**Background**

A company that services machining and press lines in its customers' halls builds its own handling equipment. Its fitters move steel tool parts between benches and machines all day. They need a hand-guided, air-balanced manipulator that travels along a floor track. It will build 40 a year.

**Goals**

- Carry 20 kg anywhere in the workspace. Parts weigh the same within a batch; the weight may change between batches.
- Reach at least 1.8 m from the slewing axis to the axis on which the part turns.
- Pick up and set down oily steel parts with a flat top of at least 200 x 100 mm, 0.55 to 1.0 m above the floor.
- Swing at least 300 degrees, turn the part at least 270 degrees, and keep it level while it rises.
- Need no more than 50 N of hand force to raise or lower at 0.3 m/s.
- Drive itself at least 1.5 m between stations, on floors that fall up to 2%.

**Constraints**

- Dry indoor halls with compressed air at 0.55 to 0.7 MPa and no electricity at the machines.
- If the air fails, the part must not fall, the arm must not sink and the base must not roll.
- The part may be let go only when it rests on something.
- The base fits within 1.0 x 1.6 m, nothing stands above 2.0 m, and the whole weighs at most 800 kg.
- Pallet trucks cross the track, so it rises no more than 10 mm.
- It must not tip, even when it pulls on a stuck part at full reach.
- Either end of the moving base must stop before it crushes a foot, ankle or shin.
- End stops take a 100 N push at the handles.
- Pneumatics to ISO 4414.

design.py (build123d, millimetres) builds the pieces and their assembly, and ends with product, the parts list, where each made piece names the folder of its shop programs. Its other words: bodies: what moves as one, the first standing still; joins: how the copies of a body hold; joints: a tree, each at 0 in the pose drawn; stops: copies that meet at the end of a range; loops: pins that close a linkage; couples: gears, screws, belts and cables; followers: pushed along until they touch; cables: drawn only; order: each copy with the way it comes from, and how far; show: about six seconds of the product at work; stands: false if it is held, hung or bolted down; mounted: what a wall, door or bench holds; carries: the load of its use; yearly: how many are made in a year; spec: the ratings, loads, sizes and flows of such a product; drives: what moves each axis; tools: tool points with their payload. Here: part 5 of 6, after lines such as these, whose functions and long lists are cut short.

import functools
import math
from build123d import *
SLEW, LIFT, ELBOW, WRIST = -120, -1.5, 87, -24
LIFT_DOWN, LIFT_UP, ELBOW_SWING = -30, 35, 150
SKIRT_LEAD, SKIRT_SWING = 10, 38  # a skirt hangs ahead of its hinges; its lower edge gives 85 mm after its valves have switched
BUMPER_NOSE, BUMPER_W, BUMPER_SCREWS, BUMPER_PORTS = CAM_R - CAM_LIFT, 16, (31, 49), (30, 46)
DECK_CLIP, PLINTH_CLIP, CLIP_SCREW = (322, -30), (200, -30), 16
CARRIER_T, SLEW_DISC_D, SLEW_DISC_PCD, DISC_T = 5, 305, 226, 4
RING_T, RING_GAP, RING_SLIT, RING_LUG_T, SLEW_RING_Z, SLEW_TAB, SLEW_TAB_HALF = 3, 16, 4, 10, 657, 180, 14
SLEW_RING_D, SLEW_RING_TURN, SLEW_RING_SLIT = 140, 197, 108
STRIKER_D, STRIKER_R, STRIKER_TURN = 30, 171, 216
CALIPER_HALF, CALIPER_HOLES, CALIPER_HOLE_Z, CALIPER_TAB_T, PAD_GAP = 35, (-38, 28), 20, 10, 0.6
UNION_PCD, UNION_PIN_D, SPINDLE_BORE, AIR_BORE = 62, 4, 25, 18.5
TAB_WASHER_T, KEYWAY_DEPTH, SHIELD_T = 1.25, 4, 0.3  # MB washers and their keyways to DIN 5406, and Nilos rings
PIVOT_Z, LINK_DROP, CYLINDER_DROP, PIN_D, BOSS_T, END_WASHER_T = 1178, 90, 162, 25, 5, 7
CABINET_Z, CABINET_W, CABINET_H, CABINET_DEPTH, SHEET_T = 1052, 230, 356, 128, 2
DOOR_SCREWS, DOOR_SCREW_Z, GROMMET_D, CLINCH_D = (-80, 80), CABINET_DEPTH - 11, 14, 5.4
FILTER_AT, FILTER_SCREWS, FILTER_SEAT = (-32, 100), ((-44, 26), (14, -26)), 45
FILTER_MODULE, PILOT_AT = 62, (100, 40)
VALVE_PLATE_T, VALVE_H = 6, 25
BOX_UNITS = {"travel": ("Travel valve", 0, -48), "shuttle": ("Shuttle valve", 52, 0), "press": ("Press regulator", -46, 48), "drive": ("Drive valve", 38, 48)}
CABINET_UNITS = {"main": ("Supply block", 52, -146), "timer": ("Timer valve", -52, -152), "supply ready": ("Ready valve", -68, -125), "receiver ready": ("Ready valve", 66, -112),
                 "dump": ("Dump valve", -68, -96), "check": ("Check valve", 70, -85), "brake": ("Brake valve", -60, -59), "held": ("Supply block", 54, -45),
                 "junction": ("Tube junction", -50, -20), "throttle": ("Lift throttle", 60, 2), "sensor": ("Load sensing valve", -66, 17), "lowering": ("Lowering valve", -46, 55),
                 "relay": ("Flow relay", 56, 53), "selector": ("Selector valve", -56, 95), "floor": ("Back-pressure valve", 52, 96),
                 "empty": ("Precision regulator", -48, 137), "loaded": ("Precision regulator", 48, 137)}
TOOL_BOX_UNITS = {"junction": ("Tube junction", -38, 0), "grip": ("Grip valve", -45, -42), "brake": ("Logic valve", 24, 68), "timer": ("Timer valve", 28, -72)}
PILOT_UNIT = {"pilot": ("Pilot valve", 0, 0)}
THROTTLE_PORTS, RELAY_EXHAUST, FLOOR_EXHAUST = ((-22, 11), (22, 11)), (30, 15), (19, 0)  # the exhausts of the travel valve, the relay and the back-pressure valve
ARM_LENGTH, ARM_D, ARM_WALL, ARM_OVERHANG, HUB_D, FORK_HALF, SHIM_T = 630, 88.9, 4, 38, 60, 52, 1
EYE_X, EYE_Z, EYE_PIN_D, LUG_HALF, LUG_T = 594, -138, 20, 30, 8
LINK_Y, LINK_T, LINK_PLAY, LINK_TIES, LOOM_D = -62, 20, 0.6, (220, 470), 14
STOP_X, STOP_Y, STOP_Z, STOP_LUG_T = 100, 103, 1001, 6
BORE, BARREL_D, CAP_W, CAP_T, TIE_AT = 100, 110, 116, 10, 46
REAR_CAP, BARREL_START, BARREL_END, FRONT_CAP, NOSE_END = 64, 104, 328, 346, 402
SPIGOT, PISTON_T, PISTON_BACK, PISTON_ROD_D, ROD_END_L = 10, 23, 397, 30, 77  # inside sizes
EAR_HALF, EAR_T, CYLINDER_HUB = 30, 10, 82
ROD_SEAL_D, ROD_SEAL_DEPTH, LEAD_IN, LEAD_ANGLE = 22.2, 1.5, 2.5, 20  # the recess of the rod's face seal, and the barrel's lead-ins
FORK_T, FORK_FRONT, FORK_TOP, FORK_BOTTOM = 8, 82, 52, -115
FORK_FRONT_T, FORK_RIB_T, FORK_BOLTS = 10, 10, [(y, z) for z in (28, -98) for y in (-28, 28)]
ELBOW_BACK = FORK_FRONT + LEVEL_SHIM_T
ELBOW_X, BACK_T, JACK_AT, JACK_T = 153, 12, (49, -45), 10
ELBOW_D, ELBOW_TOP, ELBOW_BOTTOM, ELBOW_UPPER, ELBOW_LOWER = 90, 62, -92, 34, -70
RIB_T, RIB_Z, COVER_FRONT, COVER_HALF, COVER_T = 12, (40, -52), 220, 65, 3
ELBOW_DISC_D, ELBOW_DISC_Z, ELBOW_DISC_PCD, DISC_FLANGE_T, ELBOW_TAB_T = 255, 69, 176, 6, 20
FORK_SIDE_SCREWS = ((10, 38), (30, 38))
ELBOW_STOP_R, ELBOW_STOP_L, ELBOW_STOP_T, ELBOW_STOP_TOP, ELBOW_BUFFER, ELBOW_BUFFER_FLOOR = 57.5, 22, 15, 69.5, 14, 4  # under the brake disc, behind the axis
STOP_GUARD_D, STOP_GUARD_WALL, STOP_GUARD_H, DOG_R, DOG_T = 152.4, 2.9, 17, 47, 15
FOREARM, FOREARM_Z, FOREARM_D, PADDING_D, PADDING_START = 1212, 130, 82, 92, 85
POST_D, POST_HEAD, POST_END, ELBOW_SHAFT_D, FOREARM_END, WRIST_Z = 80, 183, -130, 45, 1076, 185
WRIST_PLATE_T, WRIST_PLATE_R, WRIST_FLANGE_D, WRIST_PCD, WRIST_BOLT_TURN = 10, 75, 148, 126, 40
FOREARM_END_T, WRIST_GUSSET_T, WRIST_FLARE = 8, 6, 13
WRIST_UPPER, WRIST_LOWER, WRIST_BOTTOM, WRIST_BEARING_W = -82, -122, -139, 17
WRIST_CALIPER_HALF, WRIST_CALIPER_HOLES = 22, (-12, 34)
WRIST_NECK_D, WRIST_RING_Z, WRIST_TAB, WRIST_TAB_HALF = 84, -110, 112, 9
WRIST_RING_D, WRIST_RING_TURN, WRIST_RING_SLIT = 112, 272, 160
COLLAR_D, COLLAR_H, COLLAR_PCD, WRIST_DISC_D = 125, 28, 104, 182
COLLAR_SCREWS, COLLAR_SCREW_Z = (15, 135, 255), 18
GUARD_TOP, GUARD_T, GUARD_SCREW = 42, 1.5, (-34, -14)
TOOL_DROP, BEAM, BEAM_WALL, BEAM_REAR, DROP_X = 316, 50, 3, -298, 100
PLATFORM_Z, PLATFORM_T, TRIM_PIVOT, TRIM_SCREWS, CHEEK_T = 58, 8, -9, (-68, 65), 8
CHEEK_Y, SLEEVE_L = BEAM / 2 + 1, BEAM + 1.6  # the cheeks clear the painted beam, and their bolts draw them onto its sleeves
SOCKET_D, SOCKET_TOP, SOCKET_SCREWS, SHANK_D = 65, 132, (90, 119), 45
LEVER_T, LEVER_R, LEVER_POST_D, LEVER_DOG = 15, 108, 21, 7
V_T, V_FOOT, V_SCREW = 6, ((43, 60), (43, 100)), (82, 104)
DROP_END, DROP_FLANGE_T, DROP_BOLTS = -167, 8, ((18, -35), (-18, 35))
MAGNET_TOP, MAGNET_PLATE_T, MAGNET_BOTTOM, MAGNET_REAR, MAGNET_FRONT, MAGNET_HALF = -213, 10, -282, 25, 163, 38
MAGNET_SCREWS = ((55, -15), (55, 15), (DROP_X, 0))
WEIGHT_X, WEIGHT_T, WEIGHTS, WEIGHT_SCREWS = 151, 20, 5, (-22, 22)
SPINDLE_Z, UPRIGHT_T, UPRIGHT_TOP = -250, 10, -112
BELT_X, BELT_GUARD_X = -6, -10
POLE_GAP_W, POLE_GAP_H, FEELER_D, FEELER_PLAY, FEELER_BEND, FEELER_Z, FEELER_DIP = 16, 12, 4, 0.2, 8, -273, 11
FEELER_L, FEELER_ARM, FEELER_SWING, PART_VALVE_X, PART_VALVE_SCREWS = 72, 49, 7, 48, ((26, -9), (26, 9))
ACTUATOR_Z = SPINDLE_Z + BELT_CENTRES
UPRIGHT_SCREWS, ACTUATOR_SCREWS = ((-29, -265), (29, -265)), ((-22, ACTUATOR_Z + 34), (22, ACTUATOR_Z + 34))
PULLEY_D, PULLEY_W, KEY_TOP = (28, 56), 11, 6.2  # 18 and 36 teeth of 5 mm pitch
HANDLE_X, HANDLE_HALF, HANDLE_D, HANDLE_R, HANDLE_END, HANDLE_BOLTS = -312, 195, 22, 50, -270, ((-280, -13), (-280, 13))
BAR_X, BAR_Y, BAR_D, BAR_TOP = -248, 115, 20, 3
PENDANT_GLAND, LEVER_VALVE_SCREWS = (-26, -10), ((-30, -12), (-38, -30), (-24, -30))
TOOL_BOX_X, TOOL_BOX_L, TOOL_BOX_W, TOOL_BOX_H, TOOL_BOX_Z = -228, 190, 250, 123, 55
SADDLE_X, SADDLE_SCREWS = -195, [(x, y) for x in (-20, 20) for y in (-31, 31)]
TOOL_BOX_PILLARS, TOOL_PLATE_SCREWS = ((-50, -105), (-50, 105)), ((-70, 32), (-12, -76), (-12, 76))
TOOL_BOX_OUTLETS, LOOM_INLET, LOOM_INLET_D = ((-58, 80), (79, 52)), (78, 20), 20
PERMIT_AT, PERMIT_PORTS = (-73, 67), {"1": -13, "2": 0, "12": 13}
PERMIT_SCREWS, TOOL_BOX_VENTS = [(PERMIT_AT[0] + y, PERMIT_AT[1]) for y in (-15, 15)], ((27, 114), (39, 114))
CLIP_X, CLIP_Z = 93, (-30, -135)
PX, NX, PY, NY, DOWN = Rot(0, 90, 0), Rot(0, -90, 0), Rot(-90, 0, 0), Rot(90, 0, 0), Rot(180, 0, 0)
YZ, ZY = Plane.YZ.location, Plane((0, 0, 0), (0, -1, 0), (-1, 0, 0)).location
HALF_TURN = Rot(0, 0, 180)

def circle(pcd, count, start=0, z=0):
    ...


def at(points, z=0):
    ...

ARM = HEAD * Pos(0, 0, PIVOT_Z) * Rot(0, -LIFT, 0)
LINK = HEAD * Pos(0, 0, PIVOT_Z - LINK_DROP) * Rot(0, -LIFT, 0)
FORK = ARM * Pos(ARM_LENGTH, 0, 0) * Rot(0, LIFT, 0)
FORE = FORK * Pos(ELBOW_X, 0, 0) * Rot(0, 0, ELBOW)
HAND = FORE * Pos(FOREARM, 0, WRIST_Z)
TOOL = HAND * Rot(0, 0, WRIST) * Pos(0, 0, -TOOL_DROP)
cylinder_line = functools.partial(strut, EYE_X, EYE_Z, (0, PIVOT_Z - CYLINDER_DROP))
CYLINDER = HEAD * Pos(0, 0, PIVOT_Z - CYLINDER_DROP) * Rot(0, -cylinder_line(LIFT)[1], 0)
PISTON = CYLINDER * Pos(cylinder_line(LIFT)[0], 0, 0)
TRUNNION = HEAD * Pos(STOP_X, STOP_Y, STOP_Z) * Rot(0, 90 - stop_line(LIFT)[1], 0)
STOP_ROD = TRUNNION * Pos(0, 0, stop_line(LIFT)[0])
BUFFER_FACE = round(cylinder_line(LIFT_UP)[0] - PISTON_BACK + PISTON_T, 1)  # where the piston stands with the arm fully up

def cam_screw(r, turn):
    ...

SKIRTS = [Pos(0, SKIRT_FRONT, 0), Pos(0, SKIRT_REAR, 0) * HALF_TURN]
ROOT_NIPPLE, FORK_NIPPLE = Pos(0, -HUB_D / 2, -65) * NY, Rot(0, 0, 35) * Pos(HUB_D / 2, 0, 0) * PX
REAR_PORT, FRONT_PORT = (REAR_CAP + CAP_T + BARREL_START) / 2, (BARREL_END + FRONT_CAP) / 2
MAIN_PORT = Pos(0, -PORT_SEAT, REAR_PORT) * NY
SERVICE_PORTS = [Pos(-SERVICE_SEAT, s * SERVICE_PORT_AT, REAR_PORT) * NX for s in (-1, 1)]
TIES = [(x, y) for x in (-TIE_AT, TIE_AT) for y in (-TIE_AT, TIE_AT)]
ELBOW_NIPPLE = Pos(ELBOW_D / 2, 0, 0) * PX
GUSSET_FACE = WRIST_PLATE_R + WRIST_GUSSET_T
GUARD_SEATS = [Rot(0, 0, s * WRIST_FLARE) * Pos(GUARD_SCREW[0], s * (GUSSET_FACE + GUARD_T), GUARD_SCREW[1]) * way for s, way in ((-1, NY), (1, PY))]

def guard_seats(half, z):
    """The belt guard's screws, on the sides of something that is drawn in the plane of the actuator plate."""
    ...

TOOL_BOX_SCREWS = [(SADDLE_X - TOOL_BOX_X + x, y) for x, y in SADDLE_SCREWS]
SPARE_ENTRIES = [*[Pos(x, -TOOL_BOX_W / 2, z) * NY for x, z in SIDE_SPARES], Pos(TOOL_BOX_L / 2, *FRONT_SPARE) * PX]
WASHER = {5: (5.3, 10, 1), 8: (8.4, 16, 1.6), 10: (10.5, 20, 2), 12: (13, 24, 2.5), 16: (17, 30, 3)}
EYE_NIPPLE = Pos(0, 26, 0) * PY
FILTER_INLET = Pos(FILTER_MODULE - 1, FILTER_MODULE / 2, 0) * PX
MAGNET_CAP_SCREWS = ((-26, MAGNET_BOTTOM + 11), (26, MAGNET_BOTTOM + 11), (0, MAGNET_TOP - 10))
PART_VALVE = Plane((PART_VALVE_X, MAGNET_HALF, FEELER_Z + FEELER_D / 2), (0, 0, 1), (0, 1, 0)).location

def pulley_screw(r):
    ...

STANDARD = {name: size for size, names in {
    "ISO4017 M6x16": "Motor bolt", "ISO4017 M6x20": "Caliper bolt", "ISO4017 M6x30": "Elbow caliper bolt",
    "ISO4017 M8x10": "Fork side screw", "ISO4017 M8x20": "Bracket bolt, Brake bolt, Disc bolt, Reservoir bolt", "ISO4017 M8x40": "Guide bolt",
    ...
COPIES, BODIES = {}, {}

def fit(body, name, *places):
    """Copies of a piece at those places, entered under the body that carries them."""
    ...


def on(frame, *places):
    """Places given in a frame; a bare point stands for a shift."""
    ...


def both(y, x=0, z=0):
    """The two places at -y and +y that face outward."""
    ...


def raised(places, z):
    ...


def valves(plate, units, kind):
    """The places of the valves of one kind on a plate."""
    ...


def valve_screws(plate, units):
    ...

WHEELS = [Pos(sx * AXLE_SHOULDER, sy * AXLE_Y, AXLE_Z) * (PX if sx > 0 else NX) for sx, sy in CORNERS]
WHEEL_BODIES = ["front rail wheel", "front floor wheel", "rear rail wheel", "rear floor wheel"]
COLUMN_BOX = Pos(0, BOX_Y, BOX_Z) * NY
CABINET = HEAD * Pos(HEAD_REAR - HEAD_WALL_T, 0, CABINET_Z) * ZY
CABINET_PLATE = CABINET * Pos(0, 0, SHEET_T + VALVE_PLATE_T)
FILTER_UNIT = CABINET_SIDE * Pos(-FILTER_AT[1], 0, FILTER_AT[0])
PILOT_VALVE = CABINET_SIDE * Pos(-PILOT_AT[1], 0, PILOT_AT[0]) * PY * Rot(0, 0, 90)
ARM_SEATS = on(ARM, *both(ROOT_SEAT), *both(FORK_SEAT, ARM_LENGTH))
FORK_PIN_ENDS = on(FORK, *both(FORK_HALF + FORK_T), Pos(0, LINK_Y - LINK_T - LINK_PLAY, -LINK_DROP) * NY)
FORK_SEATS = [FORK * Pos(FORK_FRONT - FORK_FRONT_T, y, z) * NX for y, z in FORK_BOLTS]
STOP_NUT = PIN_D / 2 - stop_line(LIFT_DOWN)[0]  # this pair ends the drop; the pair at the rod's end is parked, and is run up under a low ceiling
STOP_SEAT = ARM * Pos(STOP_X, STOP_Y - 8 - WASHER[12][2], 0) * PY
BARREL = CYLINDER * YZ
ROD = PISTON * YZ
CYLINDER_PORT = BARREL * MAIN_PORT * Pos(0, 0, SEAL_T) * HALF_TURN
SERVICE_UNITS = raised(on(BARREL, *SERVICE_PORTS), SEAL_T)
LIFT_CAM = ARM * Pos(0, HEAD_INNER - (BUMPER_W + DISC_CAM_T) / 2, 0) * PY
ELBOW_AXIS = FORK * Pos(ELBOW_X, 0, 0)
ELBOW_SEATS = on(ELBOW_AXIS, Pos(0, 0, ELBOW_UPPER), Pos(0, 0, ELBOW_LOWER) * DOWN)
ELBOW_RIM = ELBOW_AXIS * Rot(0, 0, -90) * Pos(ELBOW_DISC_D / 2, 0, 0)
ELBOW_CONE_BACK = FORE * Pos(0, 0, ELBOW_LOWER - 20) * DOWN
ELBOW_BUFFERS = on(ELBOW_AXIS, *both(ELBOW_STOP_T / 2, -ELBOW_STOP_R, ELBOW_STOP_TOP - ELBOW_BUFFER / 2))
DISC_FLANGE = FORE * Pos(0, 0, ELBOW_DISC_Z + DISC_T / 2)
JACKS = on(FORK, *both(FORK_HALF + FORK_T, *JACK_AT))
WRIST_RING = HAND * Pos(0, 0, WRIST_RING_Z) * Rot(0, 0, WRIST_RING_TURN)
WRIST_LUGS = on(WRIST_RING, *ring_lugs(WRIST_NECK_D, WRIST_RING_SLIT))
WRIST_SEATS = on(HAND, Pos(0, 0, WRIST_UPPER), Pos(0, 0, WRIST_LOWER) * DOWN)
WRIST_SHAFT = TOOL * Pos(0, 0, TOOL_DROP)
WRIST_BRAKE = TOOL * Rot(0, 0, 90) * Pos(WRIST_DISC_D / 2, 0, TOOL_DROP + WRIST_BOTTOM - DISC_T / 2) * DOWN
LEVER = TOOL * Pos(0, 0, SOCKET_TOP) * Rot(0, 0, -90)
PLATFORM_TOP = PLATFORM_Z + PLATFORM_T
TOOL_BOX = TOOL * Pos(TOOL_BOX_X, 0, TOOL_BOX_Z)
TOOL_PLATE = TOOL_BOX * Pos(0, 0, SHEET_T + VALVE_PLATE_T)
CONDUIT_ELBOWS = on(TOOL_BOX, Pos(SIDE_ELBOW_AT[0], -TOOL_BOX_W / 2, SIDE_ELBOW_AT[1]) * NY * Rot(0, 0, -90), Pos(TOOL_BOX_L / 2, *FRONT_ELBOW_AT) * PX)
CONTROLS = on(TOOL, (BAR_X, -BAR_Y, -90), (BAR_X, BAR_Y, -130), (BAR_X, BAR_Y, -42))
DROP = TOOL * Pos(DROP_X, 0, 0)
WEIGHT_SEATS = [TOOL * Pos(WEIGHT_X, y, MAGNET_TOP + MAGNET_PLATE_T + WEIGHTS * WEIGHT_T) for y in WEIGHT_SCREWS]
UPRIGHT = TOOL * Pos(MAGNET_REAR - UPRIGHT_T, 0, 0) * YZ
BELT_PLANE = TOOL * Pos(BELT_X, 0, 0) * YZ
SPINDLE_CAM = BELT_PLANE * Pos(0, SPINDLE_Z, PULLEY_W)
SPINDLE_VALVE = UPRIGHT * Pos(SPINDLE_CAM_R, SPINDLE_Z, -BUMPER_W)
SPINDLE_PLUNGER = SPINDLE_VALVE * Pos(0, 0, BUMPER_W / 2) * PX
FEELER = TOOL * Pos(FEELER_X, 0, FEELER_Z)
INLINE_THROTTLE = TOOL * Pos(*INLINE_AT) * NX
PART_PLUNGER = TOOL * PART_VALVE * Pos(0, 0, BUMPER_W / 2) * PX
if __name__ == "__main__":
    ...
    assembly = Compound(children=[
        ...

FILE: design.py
        *fit("head", "Supply block", *valves(CABINET_PLATE, CABINET_UNITS, "Supply block")),  # Supply block
        *fit("head", "Check valve", *valves(CABINET_PLATE, CABINET_UNITS, "Check valve")),  # Check valve
        *fit("head", "Dump valve", *valves(CABINET_PLATE, CABINET_UNITS, "Dump valve")),  # Dump valve
        *fit("head", "Brake valve", *valves(CABINET_PLATE, CABINET_UNITS, "Brake valve")),  # Brake valve
        *fit("head", "Tube junction", *valves(CABINET_PLATE, CABINET_UNITS, "Tube junction")),  # Tube junction
        *fit("head", "Precision regulator", *valves(CABINET_PLATE, CABINET_UNITS, "Precision regulator")),  # Precision regulator
        *fit("head", "Selector valve", *valves(CABINET_PLATE, CABINET_UNITS, "Selector valve")),  # Selector valve
        *fit("head", "Flow relay", *valves(CABINET_PLATE, CABINET_UNITS, "Flow relay")),  # Flow relay
        *fit("head", "Lift throttle", *valves(CABINET_PLATE, CABINET_UNITS, "Lift throttle")),  # Lift throttle
        *fit("head", "Lowering valve", *valves(CABINET_PLATE, CABINET_UNITS, "Lowering valve")),  # Lowering valve
        *fit("head", "Back-pressure valve", *valves(CABINET_PLATE, CABINET_UNITS, "Back-pressure valve")),  # Back-pressure valve
        *fit("head", "Load sensing valve", *valves(CABINET_PLATE, CABINET_UNITS, "Load sensing valve")),  # Load sensing valve
        *fit("head", "Ready valve", *valves(CABINET_PLATE, CABINET_UNITS, "Ready valve")),  # Ready valve
        *fit("head", "Timer valve", *valves(CABINET_PLATE, CABINET_UNITS, "Timer valve")),  # Timer valve
        *fit("head", "Exhaust throttle", *on(*valves(CABINET_PLATE, CABINET_UNITS, "Flow relay"), *at([RELAY_EXHAUST], VALVE_H))),  # Exhaust throttle
        *fit("head", "Lowering throttle", *on(*valves(CABINET_PLATE, CABINET_UNITS, "Back-pressure valve"), *at([FLOOR_EXHAUST], VALVE_H))),  # Lowering throttle
        *fit("head", "Pilot valve", PILOT_VALVE),  # Pilot valve
        *fit("head", "Valve screw", *valve_screws(CABINET_PLATE, CABINET_UNITS), *valve_screws(PILOT_VALVE, PILOT_UNIT)),  # Valve screw
        *fit("head", "Filter unit", FILTER_UNIT),  # Filter unit
        *fit("head", "Port elbow", FILTER_UNIT * FILTER_INLET),  # Port elbow

        *fit("head", "Shut-off knob", FILTER_UNIT * Pos(FILTER_MODULE / 2, FILTER_MODULE / 2, 37)),  # Shut-off knob
        *fit("head", "Regulator knob", FILTER_UNIT * Pos(-FILTER_MODULE / 2, FILTER_MODULE / 2, 37)),  # Regulator knob
        *fit("head", "Filter screw", *[FILTER_UNIT * Pos(-x, FILTER_SEAT, z) * PY for x, z in FILTER_SCREWS]),  # Filter screw
        *fit("head", "Cabinet door", CABINET * Pos(0, 0, CABINET_DEPTH + SHEET_T) * DOWN),  # Cabinet door
        *fit("head", "Door screw", *on(CABINET, *[p for x in DOOR_SCREWS for p in both(CABINET_H / 2 + SHEET_T + 0.1, x, DOOR_SCREW_Z)])),  # Door screw
        *fit("arm", "Arm tube", ARM),  # Arm tube
        *fit("arm", "Root hub", ARM * PY),  # Root hub
        *fit("arm", "Lift cam", LIFT_CAM),  # Lift cam
        *fit("arm", "Lift cam screw", LIFT_CAM * cam_screw(HUB_D / 2 + 12, 270)),  # Lift cam screw
        *fit("arm", "Fork hub", ARM * Pos(ARM_LENGTH, 0, 0) * PY),  # Fork hub
        *fit("arm", "Grease nipple", ARM * PY * ROOT_NIPPLE, ARM * Pos(ARM_LENGTH, 0, 0) * PY * FORK_NIPPLE),  # Grease nipple
        *fit("arm", "Arm lug", *on(ARM, Pos(0, -LUG_HALF, 0) * NY, Pos(0, LUG_HALF + LUG_T, 0) * NY)),  # Arm lug
        *fit("arm", "Stop stub", STOP_SEAT),  # Stop stub
        *fit("arm", "Stop rod washer", STOP_SEAT),  # Stop rod washer
        *fit("arm", "Arm bearing cup", *ARM_SEATS),  # Arm bearing cup
        *fit("head", "Arm bearing cone", *ARM_SEATS[:2]),  # Arm bearing cone
        *fit("fork", "Arm bearing cone", *ARM_SEATS[2:]),  # Arm bearing cone
        *fit("head", "Root spacer", ARM_SEATS[0] * DOWN),  # Root spacer
        *fit("fork", "Fork spacer", ARM_SEATS[2] * DOWN),  # Fork spacer
        *fit("head", "Arm shield", *raised(ARM_SEATS[:2], 15)),  # Arm shield
        *fit("fork", "Arm shield", *raised(ARM_SEATS[2:], 15)),  # Arm shield
        *fit("head", "Bearing shim", *raised(ARM_SEATS[:2], 15 + SHIELD_T)),  # Bearing shim
        *fit("fork", "Bearing shim", *raised(ARM_SEATS[2:], 15 + SHIELD_T)),  # Bearing shim
        *fit("arm", "Eye pin", ARM * Pos(EYE_X, 0, EYE_Z) * PY),  # Eye pin
        *fit("arm", "Eye spacer", *on(ARM, *both(8, EYE_X, EYE_Z))),  # Eye spacer
        *fit("arm", "Eye washer", *on(ARM, *both(LUG_HALF + LUG_T, EYE_X, EYE_Z))),  # Eye washer
        *fit("arm", "Eye screw", *on(ARM, *both(LUG_HALF + LUG_T + END_WASHER_T, EYE_X, EYE_Z))),  # Eye screw
        *fit("arm", "Piston rod ball", ARM * Pos(EYE_X, -8, EYE_Z) * PY),  # Piston rod ball
        *fit("arm", "Stop rod ball", ARM * Pos(STOP_X, STOP_Y - 8, 0) * PY),  # Stop rod ball
        *fit("arm", "Stop rod bolt", ARM * Pos(STOP_X, STOP_Y + 8, 0) * PY),  # Stop rod bolt
        *fit("stop rod", "Stop rod end", STOP_ROD * Rot(0, -90, 0) * PY),  # Stop rod end
        *fit("stop rod", "Stop rod", STOP_ROD * Pos(0, 0, -28)),  # Stop rod
        *fit("stop rod", "Stop nut", *[STOP_ROD * Pos(0, 0, z) for z in (STOP_NUT, STOP_NUT + 6, -306, -312, -56)]),  # Stop nut
        *fit("trunnion", "Trunnion", TRUNNION * PY),  # Trunnion
        *fit("link", "Levelling link", LINK * Pos(0, LINK_Y, 0) * NY),  # Levelling link
        *fit("link", "Lined bush", *[LINK * Pos(x, LINK_Y, 0) * NY for x in (0, ARM_LENGTH)]),  # Lined bush
        *fit("link", "Tube tie", *[LINK * Pos(x, LINK_Y, 0) * YZ for x in LINK_TIES]),  # Tube tie
        *fit("cylinder", "Cylinder hub", CYLINDER * PY),  # Cylinder hub
        *fit("cylinder", "Lined bush", *on(CYLINDER, *both(CYLINDER_HUB - 20))),  # Lined bush
        *fit("cylinder", "Cylinder ear", *on(CYLINDER, Pos(0, -EAR_HALF, 0) * NY, Pos(0, EAR_HALF + EAR_T, 0) * NY)),  # Cylinder ear
        *fit("cylinder", "Rear cap", BARREL * Pos(0, 0, REAR_CAP)),  # Rear cap
        *fit("cylinder", "Rear head", BARREL),  # Rear head
        *fit("cylinder", "Cylinder barrel", BARREL * Pos(0, 0, BARREL_START)),  # Cylinder barrel
        *fit("cylinder", "Cylinder nose", BARREL),  # Cylinder nose
        *fit("cylinder", "Front cap", BARREL * Pos(0, 0, FRONT_CAP)),  # Front cap
        *fit("cylinder", "Head O-ring", *on(BARREL, (0, 0, BARREL_START + 5), (0, 0, BARREL_END - 5))),  # Head O-ring
        *fit("cylinder", "Piston buffer", BARREL * Pos(0, 0, BUFFER_FACE)),  # Piston buffer
        *fit("cylinder", "Rod bush", BARREL * Pos(0, 0, NOSE_END - 47)),  # Rod bush
        *fit("cylinder", "Rod wiper", BARREL * Pos(0, 0, NOSE_END - 7)),  # Rod wiper
        *fit("cylinder", "Tie rod", *on(BARREL, *at(TIES, FRONT_CAP + CAP_T + 8))),  # Tie rod
        *fit("cylinder", "Tie cap nut", *on(BARREL, *at(TIES, FRONT_CAP + CAP_T))),  # Tie cap nut
        *fit("cylinder", "Tie nut", *[p * DOWN for p in on(BARREL, *at(TIES, REAR_CAP))]),  # Tie nut
        *fit("cylinder", "Blocking valve", CYLINDER_PORT),  # Blocking valve
        *fit("cylinder", "Port seal", BARREL * MAIN_PORT),  # Port seal
        *fit("cylinder", "Service seal", *on(BARREL, *SERVICE_PORTS)),  # Service seal
        *fit("cylinder", "Bleed valve", SERVICE_UNITS[0]),  # Bleed valve
        *fit("cylinder", "Cylinder gauge", SERVICE_UNITS[1]),  # Cylinder gauge
        *fit("cylinder", "Breather", BARREL * Pos(BARREL_D / 2, 0, FRONT_PORT) * PX),  # Breather
        *fit("piston", "Piston rod", ROD),  # Piston rod
        *fit("piston", "Piston", ROD * Pos(0, 0, -PISTON_BACK)),  # Piston
        *fit("piston", "Rod O-ring", ROD * Pos(0, 0, PISTON_T - ROD_SEAL_DEPTH / 2 - PISTON_BACK)),  # Rod O-ring
        *fit("piston", "Piston nut", ROD * Pos(0, 0, 16 - PISTON_BACK) * DOWN),  # Piston nut
        *fit("piston", "Piston seal", ROD * Pos(0, 0, 3.5 - PISTON_BACK)),  # Piston seal
        *fit("piston", "Guide ring", ROD * Pos(0, 0, 14.1 - PISTON_BACK)),  # Guide ring
        *fit("piston", "Piston rod end", PISTON * PY),  # Piston rod end
        *fit("piston", "Grease nipple", PISTON * PY * EYE_NIPPLE),  # Grease nipple
        *fit("fork", "Fork side", *on(FORK, Pos(0, -FORK_HALF, 0) * NY, Pos(0, FORK_HALF + FORK_T, 0) * NY)),  # Fork side
        *fit("fork", "Fork rib", FORK * Pos(0, FORK_RIB_T - FORK_HALF, 0) * NY),  # Fork rib
        *fit("fork", "Fork front", FORK * Pos(FORK_FRONT - FORK_FRONT_T, 0, 0) * YZ),  # Fork front
        *fit("fork", "Link stud", FORK * both(FORK_HALF + FORK_T, 0, -LINK_DROP)[0]),  # Link stud
        *fit("fork", "Link washer", FORK * both(FORK_HALF + FORK_T, 0, -LINK_DROP)[0]),  # Link washer
        *fit("fork", "Fork plug", FORK * both(FORK_HALF, 0, -LINK_DROP)[1]),  # Fork plug
        *fit("fork", "Fork side screw", *on(FORK, *[p for x, z in FORK_SIDE_SCREWS for p in both(FORK_HALF + FORK_T, x, z)])),  # Fork side screw
        *fit("fork", "Fork pin", FORK * PY),  # Fork pin
        *fit("fork", "Pin washer", *FORK_PIN_ENDS),  # Pin washer
        *fit("fork", "Pin screw", *raised(FORK_PIN_ENDS, END_WASHER_T)),  # Pin screw
        *fit("fork", "Level shim", *[FORK * Pos(FORK_FRONT, y, z) * PX for y, z in FORK_BOLTS]),  # Level shim
        *fit("fork", "Elbow back", FORK * Pos(ELBOW_BACK, 0, 0) * YZ),  # Elbow back
        *fit("fork", "Fork washer", *FORK_SEATS),  # Fork washer
        *fit("fork", "Fork bolt", *raised(FORK_SEATS, WASHER[12][2])),  # Fork bolt
        *fit("fork", "Jack lug", JACKS[0] * Pos(0, 0, 1), JACKS[1] * Pos(0, 0, 1)),  # Jack lug
        *fit("fork", "Jack screw", *raised(JACKS, 20)),  # Jack screw
        *fit("fork", "Jack nut", *raised(JACKS, JACK_T + 1)),  # Jack nut
        *fit("fork", "Elbow rib", *[FORK * Pos(0, 0, z) for z in RIB_Z]),  # Elbow rib
        *fit("fork", "Elbow housing", ELBOW_AXIS),  # Elbow housing
        *fit("fork", "Grease nipple", ELBOW_AXIS * ELBOW_NIPPLE),  # Grease nipple
        *fit("fork", "Elbow stop", ELBOW_AXIS * Pos(-ELBOW_STOP_R, ELBOW_STOP_T / 2, 0) * NY),  # Elbow stop
        *fit("fork", "Elbow buffer", *ELBOW_BUFFERS),  # Elbow buffer
        *fit("fork", "Buffer screw", *raised(ELBOW_BUFFERS, ELBOW_BUFFER_FLOOR)),  # Buffer screw
        *fit("fork", "Elbow caliper tab", ELBOW_RIM * Pos(0, -CALIPER_HALF, 0) * NY),  # Elbow caliper tab
        *fit("fork", "Brake caliper", ELBOW_RIM * Pos(0, 0, ELBOW_DISC_Z) * DOWN),  # Brake caliper
        *fit("fork", "Elbow caliper bolt", *[ELBOW_RIM * Pos(x, -CALIPER_HALF - ELBOW_TAB_T, ELBOW_DISC_Z - CALIPER_HOLE_Z) * NY for x in CALIPER_HOLES]),  # Elbow caliper bolt
        *fit("fork", "Elbow cover", FORK),  # Elbow cover
        *fit("fork", "Cover screw", *[FORK * Pos(COVER_FRONT, 6, z + RIB_T / 2) * PX for z in RIB_Z]),  # Cover screw
        *fit("fork", "Elbow bearing cup", *ELBOW_SEATS),  # Elbow bearing cup
        *fit("forearm", "Elbow bearing cone", *ELBOW_SEATS),  # Elbow bearing cone
        *fit("fork", "Elbow seal", ELBOW_AXIS * Pos(0, 0, ELBOW_TOP - 8)),  # Elbow seal
        *fit("forearm", "Elbow post", FORE),  # Elbow post
        *fit("forearm", "Elbow shield", ELBOW_CONE_BACK),  # Elbow shield
        *fit("forearm", "Elbow tab washer", ELBOW_CONE_BACK * Pos(0, 0, SHIELD_T)),  # Elbow tab washer
        *fit("forearm", "Elbow lock nut", ELBOW_CONE_BACK * Pos(0, 0, SHIELD_T + TAB_WASHER_T)),  # Elbow lock nut
        *fit("forearm", "Post cap", FORE * Pos(0, 0, POST_HEAD)),  # Post cap
        *fit("forearm", "Post bush", FORE * Pos(0, 0, POST_END) * DOWN),  # Post bush
        *fit("forearm", "Post finger", FORE * Pos(0, 0, 107) * HALF_TURN),  # Post finger
        *fit("forearm", "Elbow brake disc", FORE * Pos(0, 0, ELBOW_DISC_Z - DISC_T / 2)),  # Elbow brake disc
        *fit("forearm", "Disc flange", DISC_FLANGE),  # Disc flange
        *fit("forearm", "Stop guard", DISC_FLANGE * Pos(0, 0, -STOP_GUARD_H)),  # Stop guard
        *fit("forearm", "Elbow dog", DISC_FLANGE * Pos(0, 0, -DOG_T)),  # Elbow dog
        *fit("forearm", "Elbow disc screw", *[p * DOWN for p in on(DISC_FLANGE, *circle(ELBOW_DISC_PCD, 6, 30, -DISC_T))]),  # Elbow disc screw
        *fit("forearm", "Forearm tube", FORE * Pos(0, 0, FOREARM_Z)),  # Forearm tube
        *fit("forearm", "Padding", FORE * Pos(PADDING_START, 0, FOREARM_Z) * PX),  # Padding
        *fit("forearm", "Forearm end", FORE * Pos(FOREARM_END, 0, FOREARM_Z) * YZ),  # Forearm end
        *fit("forearm", "Wrist gusset", *on(HAND, Rot(0, 0, -WRIST_FLARE) * Pos(0, -WRIST_PLATE_R, 0) * NY, Rot(0, 0, WRIST_FLARE) * Pos(0, GUSSET_FACE, 0) * NY)),  # Wrist gusset
        *fit("forearm", "Wrist plate", HAND),  # Wrist plate
        *fit("forearm", "Wrist housing", HAND),  # Wrist housing
        *fit("forearm", "Wrist bolt", *on(HAND, *circle(WRIST_PCD, 6, WRIST_BOLT_TURN, WRIST_PLATE_T))),  # Wrist bolt
        *fit("forearm", "Wrist nut", *[p * DOWN for p in on(HAND, *circle(WRIST_PCD, 6, WRIST_BOLT_TURN, -20))]),  # Wrist nut
        *fit("forearm", "Wrist jack screw", *[p * DOWN for p in on(HAND, *circle(WRIST_PCD, 6, 0, -25))]),  # Wrist jack screw
        *fit("forearm", "Wrist guard", HAND * Pos(0, 0, GUARD_TOP) * DOWN),  # Wrist guard
        *fit("forearm", "Guard screw", *on(HAND, *GUARD_SEATS)),  # Guard screw
        *fit("forearm", "Wrist union stator", HAND * Pos(0, 0, WRIST_PLATE_T)),  # Wrist union stator
        *fit("tool", "Wrist union rotor", WRIST_SHAFT * Pos(0, 0, WRIST_PLATE_T)),  # Wrist union rotor
        *fit("forearm", "Union screw", *on(HAND, *circle(UNION_PCD, 4, 45, WRIST_PLATE_T + 6))),  # Union screw
        *fit("forearm", "Wrist bearing outer", *WRIST_SEATS),  # Wrist bearing outer
        *fit("tool", "Wrist bearing inner", *WRIST_SEATS),  # Wrist bearing inner
        *fit("tool", "Wrist spacer", HAND * Pos(0, 0, WRIST_LOWER)),  # Wrist spacer
        *fit("forearm", "Wrist stop ring", WRIST_RING, WRIST_RING * Pos(0, 0, RING_T + RING_GAP)),  # Wrist stop ring
        *fit("forearm", "Wrist stop block", WRIST_RING * Pos(WRIST_TAB - 4, 0, RING_T)),  # Wrist stop block
        *fit("forearm", "Ring lug", WRIST_LUGS[0]),  # Ring lug
        *fit("forearm", "Tapped ring lug", WRIST_LUGS[1]),  # Tapped ring lug
        *fit("forearm", "Ring screw", WRIST_LUGS[0] * Pos(0, 0, RING_LUG_T)),  # Ring screw
        *fit("forearm", "Wrist collar", HAND * Pos(0, 0, WRIST_BOTTOM)),  # Wrist collar
        *fit("forearm", "Collar set screw", *[HAND * Rot(0, 0, turn) * Pos(WRIST_NECK_D / 2 + 20, 0, WRIST_BOTTOM + COLLAR_SCREW_Z) * PX for turn in COLLAR_SCREWS]),  # Collar set screw
        *fit("forearm", "Wrist brake disc", HAND * Pos(0, 0, WRIST_BOTTOM - DISC_T)),  # Wrist brake disc
        *fit("forearm", "Wrist disc screw", *[p * DOWN for p in on(HAND, *circle(COLLAR_PCD, 3, 75, WRIST_BOTTOM - DISC_T))]),  # Wrist disc screw
        *fit("tool", "Wrist shaft", WRIST_SHAFT),  # Wrist shaft
        *fit("tool", "Wrist tab washer", WRIST_SHAFT * Pos(0, 0, WRIST_UPPER + WRIST_BEARING_W)),  # Wrist tab washer
        *fit("tool", "Wrist lock nut", WRIST_SHAFT * Pos(0, 0, WRIST_UPPER + WRIST_BEARING_W + TAB_WASHER_T)),  # Wrist lock nut
        *fit("tool", "Stop lever", LEVER),  # Stop lever
        *fit("tool", "Lever set screw", LEVER * Pos(0, SHANK_D / 2 - LEVER_DOG + 16, LEVER_T / 2) * PY),  # Lever set screw
        *fit("tool", "Stop post", LEVER * Pos(LEVER_R, 0, LEVER_T)),  # Stop post
        *fit("tool", "Tool socket", TOOL * Pos(0, 0, PLATFORM_TOP)),  # Tool socket
        *fit("tool", "Socket screw", *[TOOL * Pos(s * SOCKET_D / 2, 0, z) * way for z in SOCKET_SCREWS for s, way in ((-1, NX), (1, PX))]),  # Socket screw
        *fit("tool", "Tool platform", TOOL * Pos(0, 0, PLATFORM_Z)),  # Tool platform
        *fit("tool", "Platform grommet", TOOL * Pos(0, 0, PLATFORM_Z)),  # Platform grommet
        *fit("tool", "Tool cheek", *on(TOOL, Pos(0, -CHEEK_Y, 0) * NY, Pos(0, CHEEK_Y + CHEEK_T, 0) * NY)),  # Tool cheek
        *fit("tool", "Trim pivot bolt", TOOL * both(CHEEK_Y + CHEEK_T, TRIM_PIVOT)[0]),  # Trim pivot bolt
        *fit("tool", "Trim pivot nut", TOOL * both(CHEEK_Y + CHEEK_T, TRIM_PIVOT)[1]),  # Trim pivot nut
        *fit("tool", "Trim screw", *[TOOL * Pos(x, 0, BEAM / 2 + 55) for x in TRIM_SCREWS]),  # Trim screw
        *fit("tool", "Trim nut", *[TOOL * Pos(x, 0, PLATFORM_Z) * DOWN for x in TRIM_SCREWS]),  # Trim nut
        *fit("tool", "Caliper bracket", TOOL * Pos(WRIST_CALIPER_HALF, 0, 0) * YZ),  # Caliper bracket
        *fit("tool", "Caliper bracket screw", *on(TOOL, *at(V_FOOT, PLATFORM_TOP + V_T), Pos(WRIST_CALIPER_HALF + V_T, *V_SCREW) * PX)),  # Caliper bracket screw
        *fit("tool", "Wrist caliper", WRIST_BRAKE),  # Wrist caliper
        *fit("tool", "Caliper bolt", *[WRIST_BRAKE * Pos(x, WRIST_CALIPER_HALF + V_T, CALIPER_HOLE_Z) * PY for x in WRIST_CALIPER_HOLES]),  # Caliper bolt
        *fit("tool", "Tool beam", TOOL),  # Tool beam
        *fit("tool", "Pivot sleeve", TOOL * Pos(TRIM_PIVOT, -SLEEVE_L / 2, 0) * PY),  # Pivot sleeve
        *fit("tool", "Handle sleeve", *[TOOL * Pos(x, -SLEEVE_L / 2, z) * PY for x, z in HANDLE_BOLTS]),  # Handle sleeve
        *fit("tool", "Drop post", DROP),  # Drop post
        *fit("tool", "Post flange", DROP * Pos(0, 0, DROP_END - DROP_FLANGE_T)),  # Post flange
        *fit("tool", "Stub flange", DROP * Pos(0, 0, DROP_END - 2 * DROP_FLANGE_T)),  # Stub flange
        *fit("tool", "Post flange screw", *on(DROP, *at(DROP_BOLTS, DROP_END))),  # Post flange screw
        *fit("tool", "Magnet stub", DROP * Pos(0, 0, MAGNET_TOP + MAGNET_PLATE_T)),  # Magnet stub
        *fit("tool", "Magnet plate", TOOL * Pos(0, 0, MAGNET_TOP)),  # Magnet plate
        *fit("tool", "Magnet", TOOL),  # Magnet
        *fit("tool", "Magnet screw", *on(TOOL, *at(MAGNET_SCREWS, MAGNET_TOP + MAGNET_PLATE_T))),  # Magnet screw
        *fit("tool", "Magnet cap", TOOL * Pos(MAGNET_FRONT, 0, 0) * YZ),  # Magnet cap
        *fit("tool", "Magnet cap screw", *on(TOOL * Pos(MAGNET_FRONT, 0, 0) * YZ, *at(MAGNET_CAP_SCREWS, 8))),  # Magnet cap screw
        *fit("tool", "Part valve", TOOL * PART_VALVE),  # Part valve
        *fit("part plunger", "Part plunger", PART_PLUNGER),  # Part plunger
        *fit("tool", "Part valve screw", *on(TOOL * PART_VALVE, *at(PART_VALVE_SCREWS, BUMPER_W + SHEET_T))),  # Part valve screw
        *fit("feeler", "Part feeler", FEELER),  # Part feeler
        *fit("tool", "Feeler guide", TOOL * PART_VALVE * Pos(0, 0, BUMPER_W + SHEET_T) * DOWN),  # Feeler guide
        *fit("tool", "Trim weight", *[TOOL * Pos(WEIGHT_X, 0, MAGNET_TOP + MAGNET_PLATE_T + k * WEIGHT_T) for k in range(WEIGHTS)]),  # Trim weight
        *fit("tool", "Weight washer", *WEIGHT_SEATS),  # Weight washer
        *fit("tool", "Weight screw", *raised(WEIGHT_SEATS, WASHER[8][2])),  # Weight screw
        *fit("tool", "Actuator plate", UPRIGHT),  # Actuator plate
        *fit("tool", "Actuator washer", *[p * DOWN for p in on(UPRIGHT, *ACTUATOR_SCREWS)]),  # Actuator washer
        *fit("tool", "Actuator screw", *[p * DOWN for p in on(UPRIGHT, *UPRIGHT_SCREWS, *at(ACTUATOR_SCREWS, -WASHER[5][2]))]),  # Actuator screw
        *fit("tool", "Vane actuator", UPRIGHT * Pos(0, ACTUATOR_Z, UPRIGHT_T)),  # Vane actuator
        *fit("actuator shaft", "Actuator shaft", BELT_PLANE * Pos(0, ACTUATOR_Z)),  # Actuator shaft
        *fit("actuator shaft", "Pulley key", BELT_PLANE * Pos(0, ACTUATOR_Z)),  # Pulley key
        *fit("actuator shaft", "Actuator pulley", BELT_PLANE * Pos(0, ACTUATOR_Z)),  # Actuator pulley
        *fit("actuator shaft", "Pulley set screw", BELT_PLANE * Pos(0, ACTUATOR_Z) * pulley_screw(KEY_TOP + 6)),  # Pulley set screw
        *fit("magnet spindle", "Magnet spindle", BELT_PLANE * Pos(0, SPINDLE_Z)),  # Magnet spindle
        *fit("magnet spindle", "Pulley key", BELT_PLANE * Pos(0, SPINDLE_Z)),  # Pulley key
        *fit("magnet spindle", "Magnet pulley", BELT_PLANE * Pos(0, SPINDLE_Z)),  # Magnet pulley
        *fit("magnet spindle", "Pulley set screw", BELT_PLANE * Pos(0, SPINDLE_Z) * pulley_screw(KEY_TOP + 6)),  # Pulley set screw
        *fit("magnet spindle", "Spindle cam", SPINDLE_CAM),  # Spindle cam
        *fit("magnet spindle", "Spindle cam screw", SPINDLE_CAM * cam_screw(5 + 12, 135)),  # Spindle cam screw
        *fit("tool", "Cam valve", SPINDLE_VALVE),  # Cam valve
        *fit("spindle plunger", "Cam plunger", SPINDLE_PLUNGER),  # Cam plunger
        *fit("tool", "Spindle valve screw", *[SPINDLE_VALVE * Pos(x, 0, 0) * DOWN for x in BUMPER_SCREWS]),  # Spindle valve screw
        *fit("tool", "Actuator throttle", INLINE_THROTTLE),  # Actuator throttle
        *fit("tool", "Timing belt", BELT_PLANE * Pos(0, 0, 1)),  # Timing belt
        *fit("tool", "Belt guard", TOOL * Pos(BELT_GUARD_X, 0, 0) * YZ),  # Belt guard
        *fit("tool", "Belt guard screw", *on(UPRIGHT, *guard_seats(MAGNET_HALF + GUARD_T, UPRIGHT_T / 2))),  # Belt guard screw
        *fit("tool", "Conduit clip", *[TOOL * Pos(CLIP_X, -BEAM / 2, z) for z in CLIP_Z]),  # Conduit clip
        *fit("tool", "Clip screw", *[TOOL * Pos(CLIP_X + CLIP_SCREW, -BEAM / 2 - 9, z) * NY for z in CLIP_Z]),  # Clip screw
        *fit("tool", "Handle", TOOL * Pos(HANDLE_X, 0, 0)),  # Handle
        *fit("tool", "Handle cheek", *on(TOOL, Pos(0, -CHEEK_Y, 0) * NY, Pos(0, CHEEK_Y + 6, 0) * NY)),  # Handle cheek
        *fit("tool", "Handle bolt", *[TOOL * both(CHEEK_Y + 6, x, z)[0] for x, z in HANDLE_BOLTS]),  # Handle bolt
        *fit("tool", "Handle nut", *[TOOL * both(CHEEK_Y + 6, x, z)[1] for x, z in HANDLE_BOLTS]),  # Handle nut
        *fit("tool", "Grip", *[TOOL * Pos(HANDLE_X, s * HANDLE_HALF, HANDLE_END) for s in (-1, 1)]),  # Grip
        *fit("tool", "Bar arm", *[TOOL * Pos(BAR_X, 0, BAR_TOP) * turn for turn in (HALF_TURN, Pos())]),  # Bar arm
        *fit("tool", "Control bar", *[TOOL * Pos(BAR_X, s * BAR_Y, HANDLE_END) for s in (-1, 1)]),  # Control bar
        *fit("tool", "Bar plug", *[TOOL * Pos(BAR_X, s * BAR_Y, HANDLE_END) for s in (-1, 1)]),  # Bar plug
        *fit("tool", "Beam plug", TOOL * Pos(BEAM_REAR, 0, 0) * PX),  # Beam plug
        *fit("tool", "Pendant", CONTROLS[0]),  # Pendant
        *fit("tool", "Pendant cover", CONTROLS[0]),  # Pendant cover
        *fit("tool", "Stop button", CONTROLS[0] * Pos(-76, 0, -22) * NX),  # Stop button
        *fit("tool", "Bar clip", TOOL * Pos(BAR_X, -BAR_Y, -44)),  # Bar clip
        *fit("tool", "Travel control", CONTROLS[1]),  # Travel control
        *fit("tool", "Lever valve", CONTROLS[2]),  # Lever valve
        *fit("tool", "Lever valve screw", *[CONTROLS[2] * Pos(-12, y, z) * PX for y, z in LEVER_VALVE_SCREWS]),  # Lever valve screw
        *fit("tool", "Control set screw", *[c * Pos(BAR_D / 2 + 8, 0, -6.5) * PX for c in CONTROLS]),  # Control set screw
        *fit("tool", "Box saddle", TOOL * Pos(SADDLE_X, 0, (TOOL_BOX_Z + BEAM / 2) / 2)),  # Box saddle
        *fit("tool", "Saddle sleeve", *on(TOOL * Pos(SADDLE_X, 0, BEAM / 2), *SADDLE_SCREWS)),  # Saddle sleeve
        *fit("tool", "Saddle clamp", TOOL * Pos(SADDLE_X, 0, -BEAM / 2 - 5)),  # Saddle clamp
        *fit("tool", "Saddle screw", *[p * DOWN for p in on(TOOL * Pos(SADDLE_X, 0, 0), *at(SADDLE_SCREWS, -BEAM / 2 - 5))]),  # Saddle screw
        *fit("tool", "Saddle nut", *on(TOOL_PLATE, *TOOL_BOX_SCREWS)),  # Saddle nut
        *fit("tool", "Tool box", TOOL_BOX),  # Tool box
        *fit("tool", "Small grommet", *on(TOOL_BOX, *TOOL_BOX_OUTLETS)),  # Small grommet
        *fit("tool", "Loom grommet", TOOL_BOX * Pos(LOOM_INLET)),  # Loom grommet
        *fit("tool", "Entry plug", *[p * DOWN for p in on(TOOL_BOX, *SPARE_ENTRIES)]),  # Entry plug
        *fit("tool", "Tool valve plate", TOOL_BOX * Pos(0, 0, SHEET_T)),  # Tool valve plate
        *fit("tool", "Tool plate screw", *[p * DOWN for p in on(TOOL_BOX, *TOOL_PLATE_SCREWS)]),  # Tool plate screw
        *fit("tool", "Tube junction", *valves(TOOL_PLATE, TOOL_BOX_UNITS, "Tube junction")),  # Tube junction
        *fit("tool", "Grip valve", *valves(TOOL_PLATE, TOOL_BOX_UNITS, "Grip valve")),  # Grip valve
        *fit("tool", "Logic valve", *valves(TOOL_PLATE, TOOL_BOX_UNITS, "Logic valve")),  # Logic valve
        *fit("tool", "Timer valve", *valves(TOOL_PLATE, TOOL_BOX_UNITS, "Timer valve")),  # Timer valve
        *fit("tool", "Valve screw", *valve_screws(TOOL_PLATE, TOOL_BOX_UNITS)),  # Valve screw
        *fit("tool", "Permit valve", TOOL_BOX * Pos(TOOL_BOX_L / 2 - SHEET_T, *PERMIT_AT) * NX),  # Permit valve
        *fit("tool", "Permit valve screw", *[TOOL_BOX * Pos(TOOL_BOX_L / 2, *p) * PX for p in PERMIT_SCREWS]),  # Permit valve screw
        *fit("tool", "Conduit elbow", *CONDUIT_ELBOWS),  # Conduit elbow
        *fit("tool", "Conduit nut", *[e * Pos(0, 0, -SHEET_T) * DOWN for e in CONDUIT_ELBOWS]),  # Conduit nut
        *fit("tool", "Lid pillar", *on(TOOL_BOX, *at(TOOL_BOX_PILLARS, SHEET_T))),  # Lid pillar
        *fit("tool", "Tool box lid", TOOL_BOX * Pos(0, 0, TOOL_BOX_H + SHEET_T) * DOWN),  # Tool box lid

        *fit("tool", "Pillar screw", *[p * DOWN for p in on(TOOL_BOX, *TOOL_BOX_PILLARS)], *on(TOOL_BOX, *at(TOOL_BOX_PILLARS, TOOL_BOX_H + SHEET_T))),  # Pillar screw
    ])

# ---------------------------------------------------------------- joins, joints and order

X, Y, Z = Vector(1, 0, 0), Vector(0, 1, 0), Vector(0, 0, 1)


def names(name, *numbers):
    return [f"{name}-{k}" for k in numbers or range(1, len(COPIES.get(name, ())) + 1)]


def way(frame, direction):
    return [round(v, 6) for v in (frame * Pos(direction)).position - frame.position]


def join(kind, *groups):
    """Each group is a copy and the copies that are joined to it, separated by commas; a bare name stands for all its copies."""
    rows = [[copy for name in group.split(", ") for copy in ([name] if name[-1].isdigit() else names(name))] for group in groups]
    return [[other, row[0], kind] for row in rows for other in row[1:]]


def joint(name, parent, child, frame, axis=Z, span=None, kind="hinge", **more):
    return {"name": name, "type": kind, "on": parent, "moves": child, "at": list(frame.position), "axis": way(frame, axis), **({"range": list(span)} if span else {}), **more}


def loop(first, second, frame, axis):
    return {"between": [first, second], "at": list(frame.position), "axis": way(frame, axis)}


def put(name, *numbers, side=Z, frame=None, travel=60, mates=()):
    """Steps that bring these copies in from a side of their own, or of a frame; mates are the other parts of a bought unit."""
    steps = []
    for copy in names(name, *numbers) if COPIES else ():
        number = int(copy.rpartition("-")[2])
        direction = way(frame or COPIES[name][number - 1], side)
        steps.append({"put": [copy, *[f"{mate}-{number}" for mate in mates]], "from": direction, "travel": travel})
    return steps


def screw(name, *numbers):
    size = STANDARD[name].split("x")
    return put(name, *numbers, travel=(float(size[1]) if len(size) > 1 else 15) + 2)


def first(*copies):
    return [{"put": list(copies)}]


def group(name, *steps, side=Z, frame=Pos(), travel=300):
    """What is built aside, and then brought in as one."""
    return [{"group": name, "steps": sum(steps, [])}, {"put": ["@" + name], "from": way(frame, side), "travel": travel}]


def wheel_steps(k):
    wheel = first(f"Rail wheel-{(k + 1) // 2}") if k % 2 else first(f"Floor wheel-{k // 2}", f"Floor tyre-{k // 2}")
    bearing = functools.partial(put, "Wheel bearing outer", mates=["Wheel bearing inner"])
    return group(WHEEL_BODIES[k - 1], wheel, bearing(2 * k - 1, side=-Z), put("Wheel spacer", k), bearing(2 * k), frame=WHEELS[k - 1], travel=120)


def skirt_steps(k, *more):
    return group(f"skirt {k}", first(f"Skirt rod-{k}"), put("Skirt hinge", 2 * k - 1, side=-Z, travel=200), put("Skirt hinge", 2 * k, travel=200), put("Skirt", k, side=-Y),
                 put("Skirt cam", 2 * k - 1, 2 * k, side=X), *more, side=-Y, frame=SKIRTS[k - 1], travel=100)


def ring_steps(joint_name, k, **more):
    ring = f"{joint_name} stop ring"
    parts = first(f"{ring}-1"), put(f"{joint_name} stop block"), put("Ring lug", k, frame=Pos()), put("Tapped ring lug", k, frame=Pos()), put(ring, 2)
    return group(ring, *parts, **more) + screw("Ring screw", k)


def opened(*rings):
    return [{"put": [ring], "in_place": "opened"} for ring in rings]


def bearing_steps(name, *numbers):
    return put(f"{name} cup", *numbers, mates=[f"{name} cone"], travel=110)


def valve_steps(units):
    """The valves of one box, and their screws; the cabinet has the first junction and timer, and the tool the second."""
    shared = {kind: (1 if units is CABINET_UNITS else 2,) for kind in ("Tube junction", "Timer valve")}
    before = 2 * sum(map(len, VALVE_GROUPS[:VALVE_GROUPS.index(units)]))
    steps = [put(kind, *shared.get(kind, ())) for kind in dict.fromkeys(kind for kind, _, _ in units.values())]
    return sum(steps, []) + screw("Valve screw", *range(before + 1, before + 2 * len(units) + 1))


def tab_contact(outside, tab, half, r, d):
    """The angle between a stop ring's tab and a pin of diameter d, on radius r, that touches its flank."""
    a, b = complex(outside / 4, 0.43 * outside), complex(tab, half)
    normal = (b - a) * 1j / abs(b - a)
    return math.degrees(math.atan2(normal.imag, normal.real) - math.acos(((a * normal.conjugate()).real + d / 2) / r))


def between_stops(gap, contact):
    """The range of a pin that stands gap degrees short of a tab."""
    return round(gap + contact - 360, 2), round(gap - contact, 2)


def stroke(lift):
    """How far the piston rod comes out to raise the arm to that angle."""
    return round(cylinder_line(lift)[0] - cylinder_line(LIFT)[0], 2)


VALVE_GROUPS = [BOX_UNITS, CABINET_UNITS, PILOT_UNIT, TOOL_BOX_UNITS]
SLEW_RANGE = between_stops(SLEW_RING_TURN - SLEW - STRIKER_TURN, tab_contact(SLEW_RING_D, SLEW_TAB, SLEW_TAB_HALF, STRIKER_R, STRIKER_D))
WRIST_RANGE = between_stops(WRIST_RING_TURN - WRIST - 270, tab_contact(WRIST_RING_D, WRIST_TAB, WRIST_TAB_HALF, LEVER_R, LEVER_POST_D))
ELBOW_RANGE = (-ELBOW_SWING - ELBOW, ELBOW_SWING - ELBOW)
LIFT_RANGE = (LIFT_DOWN - LIFT, LIFT_UP - LIFT)
BUMPER_RANGE = (-96, SKIRT_SWING)  # outward, a skirt lifts for cleaning until it meets its hinges
TRAVEL = (-900, 850)  # what one length of rail gives; a site adds lengths, and sets the floor stops beyond the new ends
STROKE = [stroke(LIFT_DOWN), stroke(LIFT_UP)]
FEELER_FLUSH = round(FEELER_DIP - math.degrees(math.asin((FEELER_Z - MAGNET_BOTTOM - FEELER_D / 2) / FEELER_L)), 1)  # on a flat part; the valve has switched at 3 degrees, and a round bar lifts it further

# The tubes are threaded and plugged in before each lid, door and guard goes on; they have no steps of their own
ORDER = sum([
    first("Rail-1"), put("Floor stop"),
    group("trolley", first("Deck-1"), put("Keel plate", side=-Z), screw("Keel screw"), put("Ballast plate"),
          group("column", first("Column foot-1"), put("Column tube"), put("Column gusset", side=X), put("Column flange"), put("Box bracket", side=-Z)),
          put("Plinth washer"), screw("Plinth bolt"),
          [{"put": ["Column bush-1"], "path": [[0, -10, 0], [0, 0, 130]]}], put("Column box"), put("Column grommet", travel=12), put("Box grommet", travel=8),
          group("column valves", first("Column valve plate-1"), valve_steps(BOX_UNITS), put("Travel throttle", travel=12), frame=COLUMN_BOX, travel=100),
          screw("Column box screw"), put("Column box lid", side=-Z), screw("Column lid screw"),
          group("friction drive", first("Drive foot-1"), put("Drive plate", 1, side=-Z), screw("Drive plate bolt", 1, 2), put("Swing shaft"),
                group("carrier", first("Swing hub-1"), put("Swing arm", 1, side=-Z), put("Swing arm", 2), put("Swing bush", travel=25), put("Motor bush"),
                      put("Friction wheel", side=-Y, frame=Pos(), travel=150, mates=["Friction tyre"]), put("Air motor", travel=110, mates=["Air motor shaft"]), screw("Motor bolt"), put("Port elbow", 1, 2, travel=12),
                      put("Press cylinder", mates=["Press cylinder rod"]), put("Press pin", travel=100), side=X),
                put("Drive plate", 2), screw("Drive plate bolt", 3, 4), put("Press spacer", frame=Pos()), screw("Press bolt"), put("Press nut", travel=25)),
          screw("Drive foot bolt"), put("Tie bar", side=-Z, travel=150),
          put("Axle block", *range(1, 9), side=Y), put("Axle block", 9, travel=35), screw("Block bolt"), put("Axle", travel=260), screw("Axle lock nut"), screw("Axle set bolt"),
          *[wheel_steps(k) for k in (1, 2, 3, 4)], put("Pin washer", 1, 2, 3, 4), screw("Pin screw", 1, 2, 3, 4)),
    put("Wheel brake", travel=150), screw("Brake bolt"), put("Quick exhaust", travel=10), put("Deck clip", side=-Y), screw("Clip screw", 1, 2),
    group("hose guide", first("Guide block-1"), put("Guide plate", side=-Z), put("Guide tube"), put("Hose sheave"), put("Sheave screw", travel=45), travel=120), screw("Guide bolt"),
    group("reel post", first("Reel post foot-1"), put("Reel post"), put("Reel plate")), screw("Post bolt"), put("Post plug", side=-Z),
    put("Reel frame", side=-X, travel=200, mates=["Reel drum", "Reel hose"]), put("Reel washer", travel=10), screw("Reel bolt"),
    put("Skirt bracket", side=Y), screw("Bracket bolt"), put("Bumper valve", side=Y, mates=["Bumper plunger"]), screw("Bumper valve screw"),
    skirt_steps(1, put("Hose sleeve", side=-Y)), skirt_steps(2), screw("Hinge screw"), put("Side member", 1, side=-Z), put("Side member", 2), screw("Side screw"),
    group("slew joint", first("Slew neck-1"), put("Neck flange", travel=130), screw("Flange bolt"), ring_steps("Slew", 1, travel=100), put("Grease nipple", 1, travel=8),
          bearing_steps("Slew bearing", 1), put("Slew seal"), put("Disc carrier"), screw("Carrier screw"), put("Slew brake disc"), screw("Disc bolt"), screw("Disc nut"),
          group("head", first("Head base-1"), put("Slew spindle", side=-Z), put("Slew striker", side=-Z), put("Slew caliper tab", side=-Y),
                group("near side", first("Head side-1"), put("Pivot boss", 2), put("Pin boss", 2)),
                group("far side", first("Head far side-1"), put("Pivot boss", 1), put("Pin boss", 1, 3)),
                put("Head front"), put("Head rear", side=-Z), put("Inner stop lug", side=X), put("Outer stop lug", side=X)),
          bearing_steps("Slew bearing", 2), put("Slew tab washer"), put("Slew lock nut"), put("Neck cap", side=-Z), screw("Neck cap screw"),
          put("Slew union stator", mates=["Slew union rotor"]), screw("Union screw", 1, 2, 3, 4)),
    screw("Flange nut"), put("Brake caliper", 1, 2, side=X, travel=80), screw("Caliper bolt", 1, 2, 3, 4),
    put("Spindle bush", travel=15), put("Trunnion", side=-Z, travel=45), put("Cam valve", 1, side=-Z, mates=["Cam plunger"]), screw("Lift valve screw"),
    group("balance cylinder", first("Cylinder hub-1"), put("Cylinder ear", 1, travel=70), put("Cylinder ear", 2, side=-Z, travel=70),
          put("Rear cap"), put("Lined bush", 3, 4),
          group("rear head", first("Rear head-1"), opened("Head O-ring-1"), frame=BARREL), put("Cylinder barrel"),
          group("piston", first("Piston-1"), put("Rod O-ring", travel=5), put("Piston rod"), put("Piston nut", travel=30), opened("Piston seal-1", "Guide ring-1"), frame=BARREL),
          group("nose", first("Cylinder nose-1"), put("Rod bush"), put("Rod wiper"), put("Piston buffer", side=-Z), opened("Head O-ring-2"), frame=BARREL),
          put("Front cap", travel=220), screw("Tie rod"), screw("Tie nut"), screw("Tie cap nut"), put("Breather"),
          put("Port seal", travel=10), put("Blocking valve"), put("Service seal", travel=10), put("Bleed valve", travel=15), put("Cylinder gauge", travel=15),
          put("Piston rod end", side=X, mates=["Piston rod ball"]), put("Grease nipple", 4, travel=8), side=X, frame=CYLINDER),
    put("Cylinder pin", travel=250), put("Pin washer", 7, 8, travel=8), screw("Pin screw", 7, 8),
    group("arm", first("Arm tube-1"), put("Root hub", travel=170), put("Fork hub", travel=110), put("Stop stub", travel=150), put("Arm lug", side=-Y), put("Grease nipple", 2, 3, travel=20),
          put("Lift cam", travel=20), screw("Lift cam screw"),
          bearing_steps("Arm bearing", 1, 3), put("Root spacer", travel=220), put("Fork spacer", travel=100), bearing_steps("Arm bearing", 2, 4), put("Arm shield")),
    put("Bearing shim", 1, 2, frame=Pos(), travel=80), put("Root pin", travel=260), put("Pin washer", 5, 6, travel=8), screw("Pin screw", 5, 6),
    put("Eye spacer", side=-Z, frame=Pos()), put("Eye pin", travel=90), put("Eye washer"), screw("Eye screw"),
    group("stop rod", first("Stop rod end-1", "Stop rod ball-1"), put("Stop rod", side=-Z), put("Stop nut", 5, 2, 1, side=-Z, travel=280), frame=STOP_ROD, travel=330),
    put("Stop rod washer", side=Z, frame=Pos()), screw("Stop rod bolt"), put("Stop nut", 3, 4, side=-Z, travel=25),
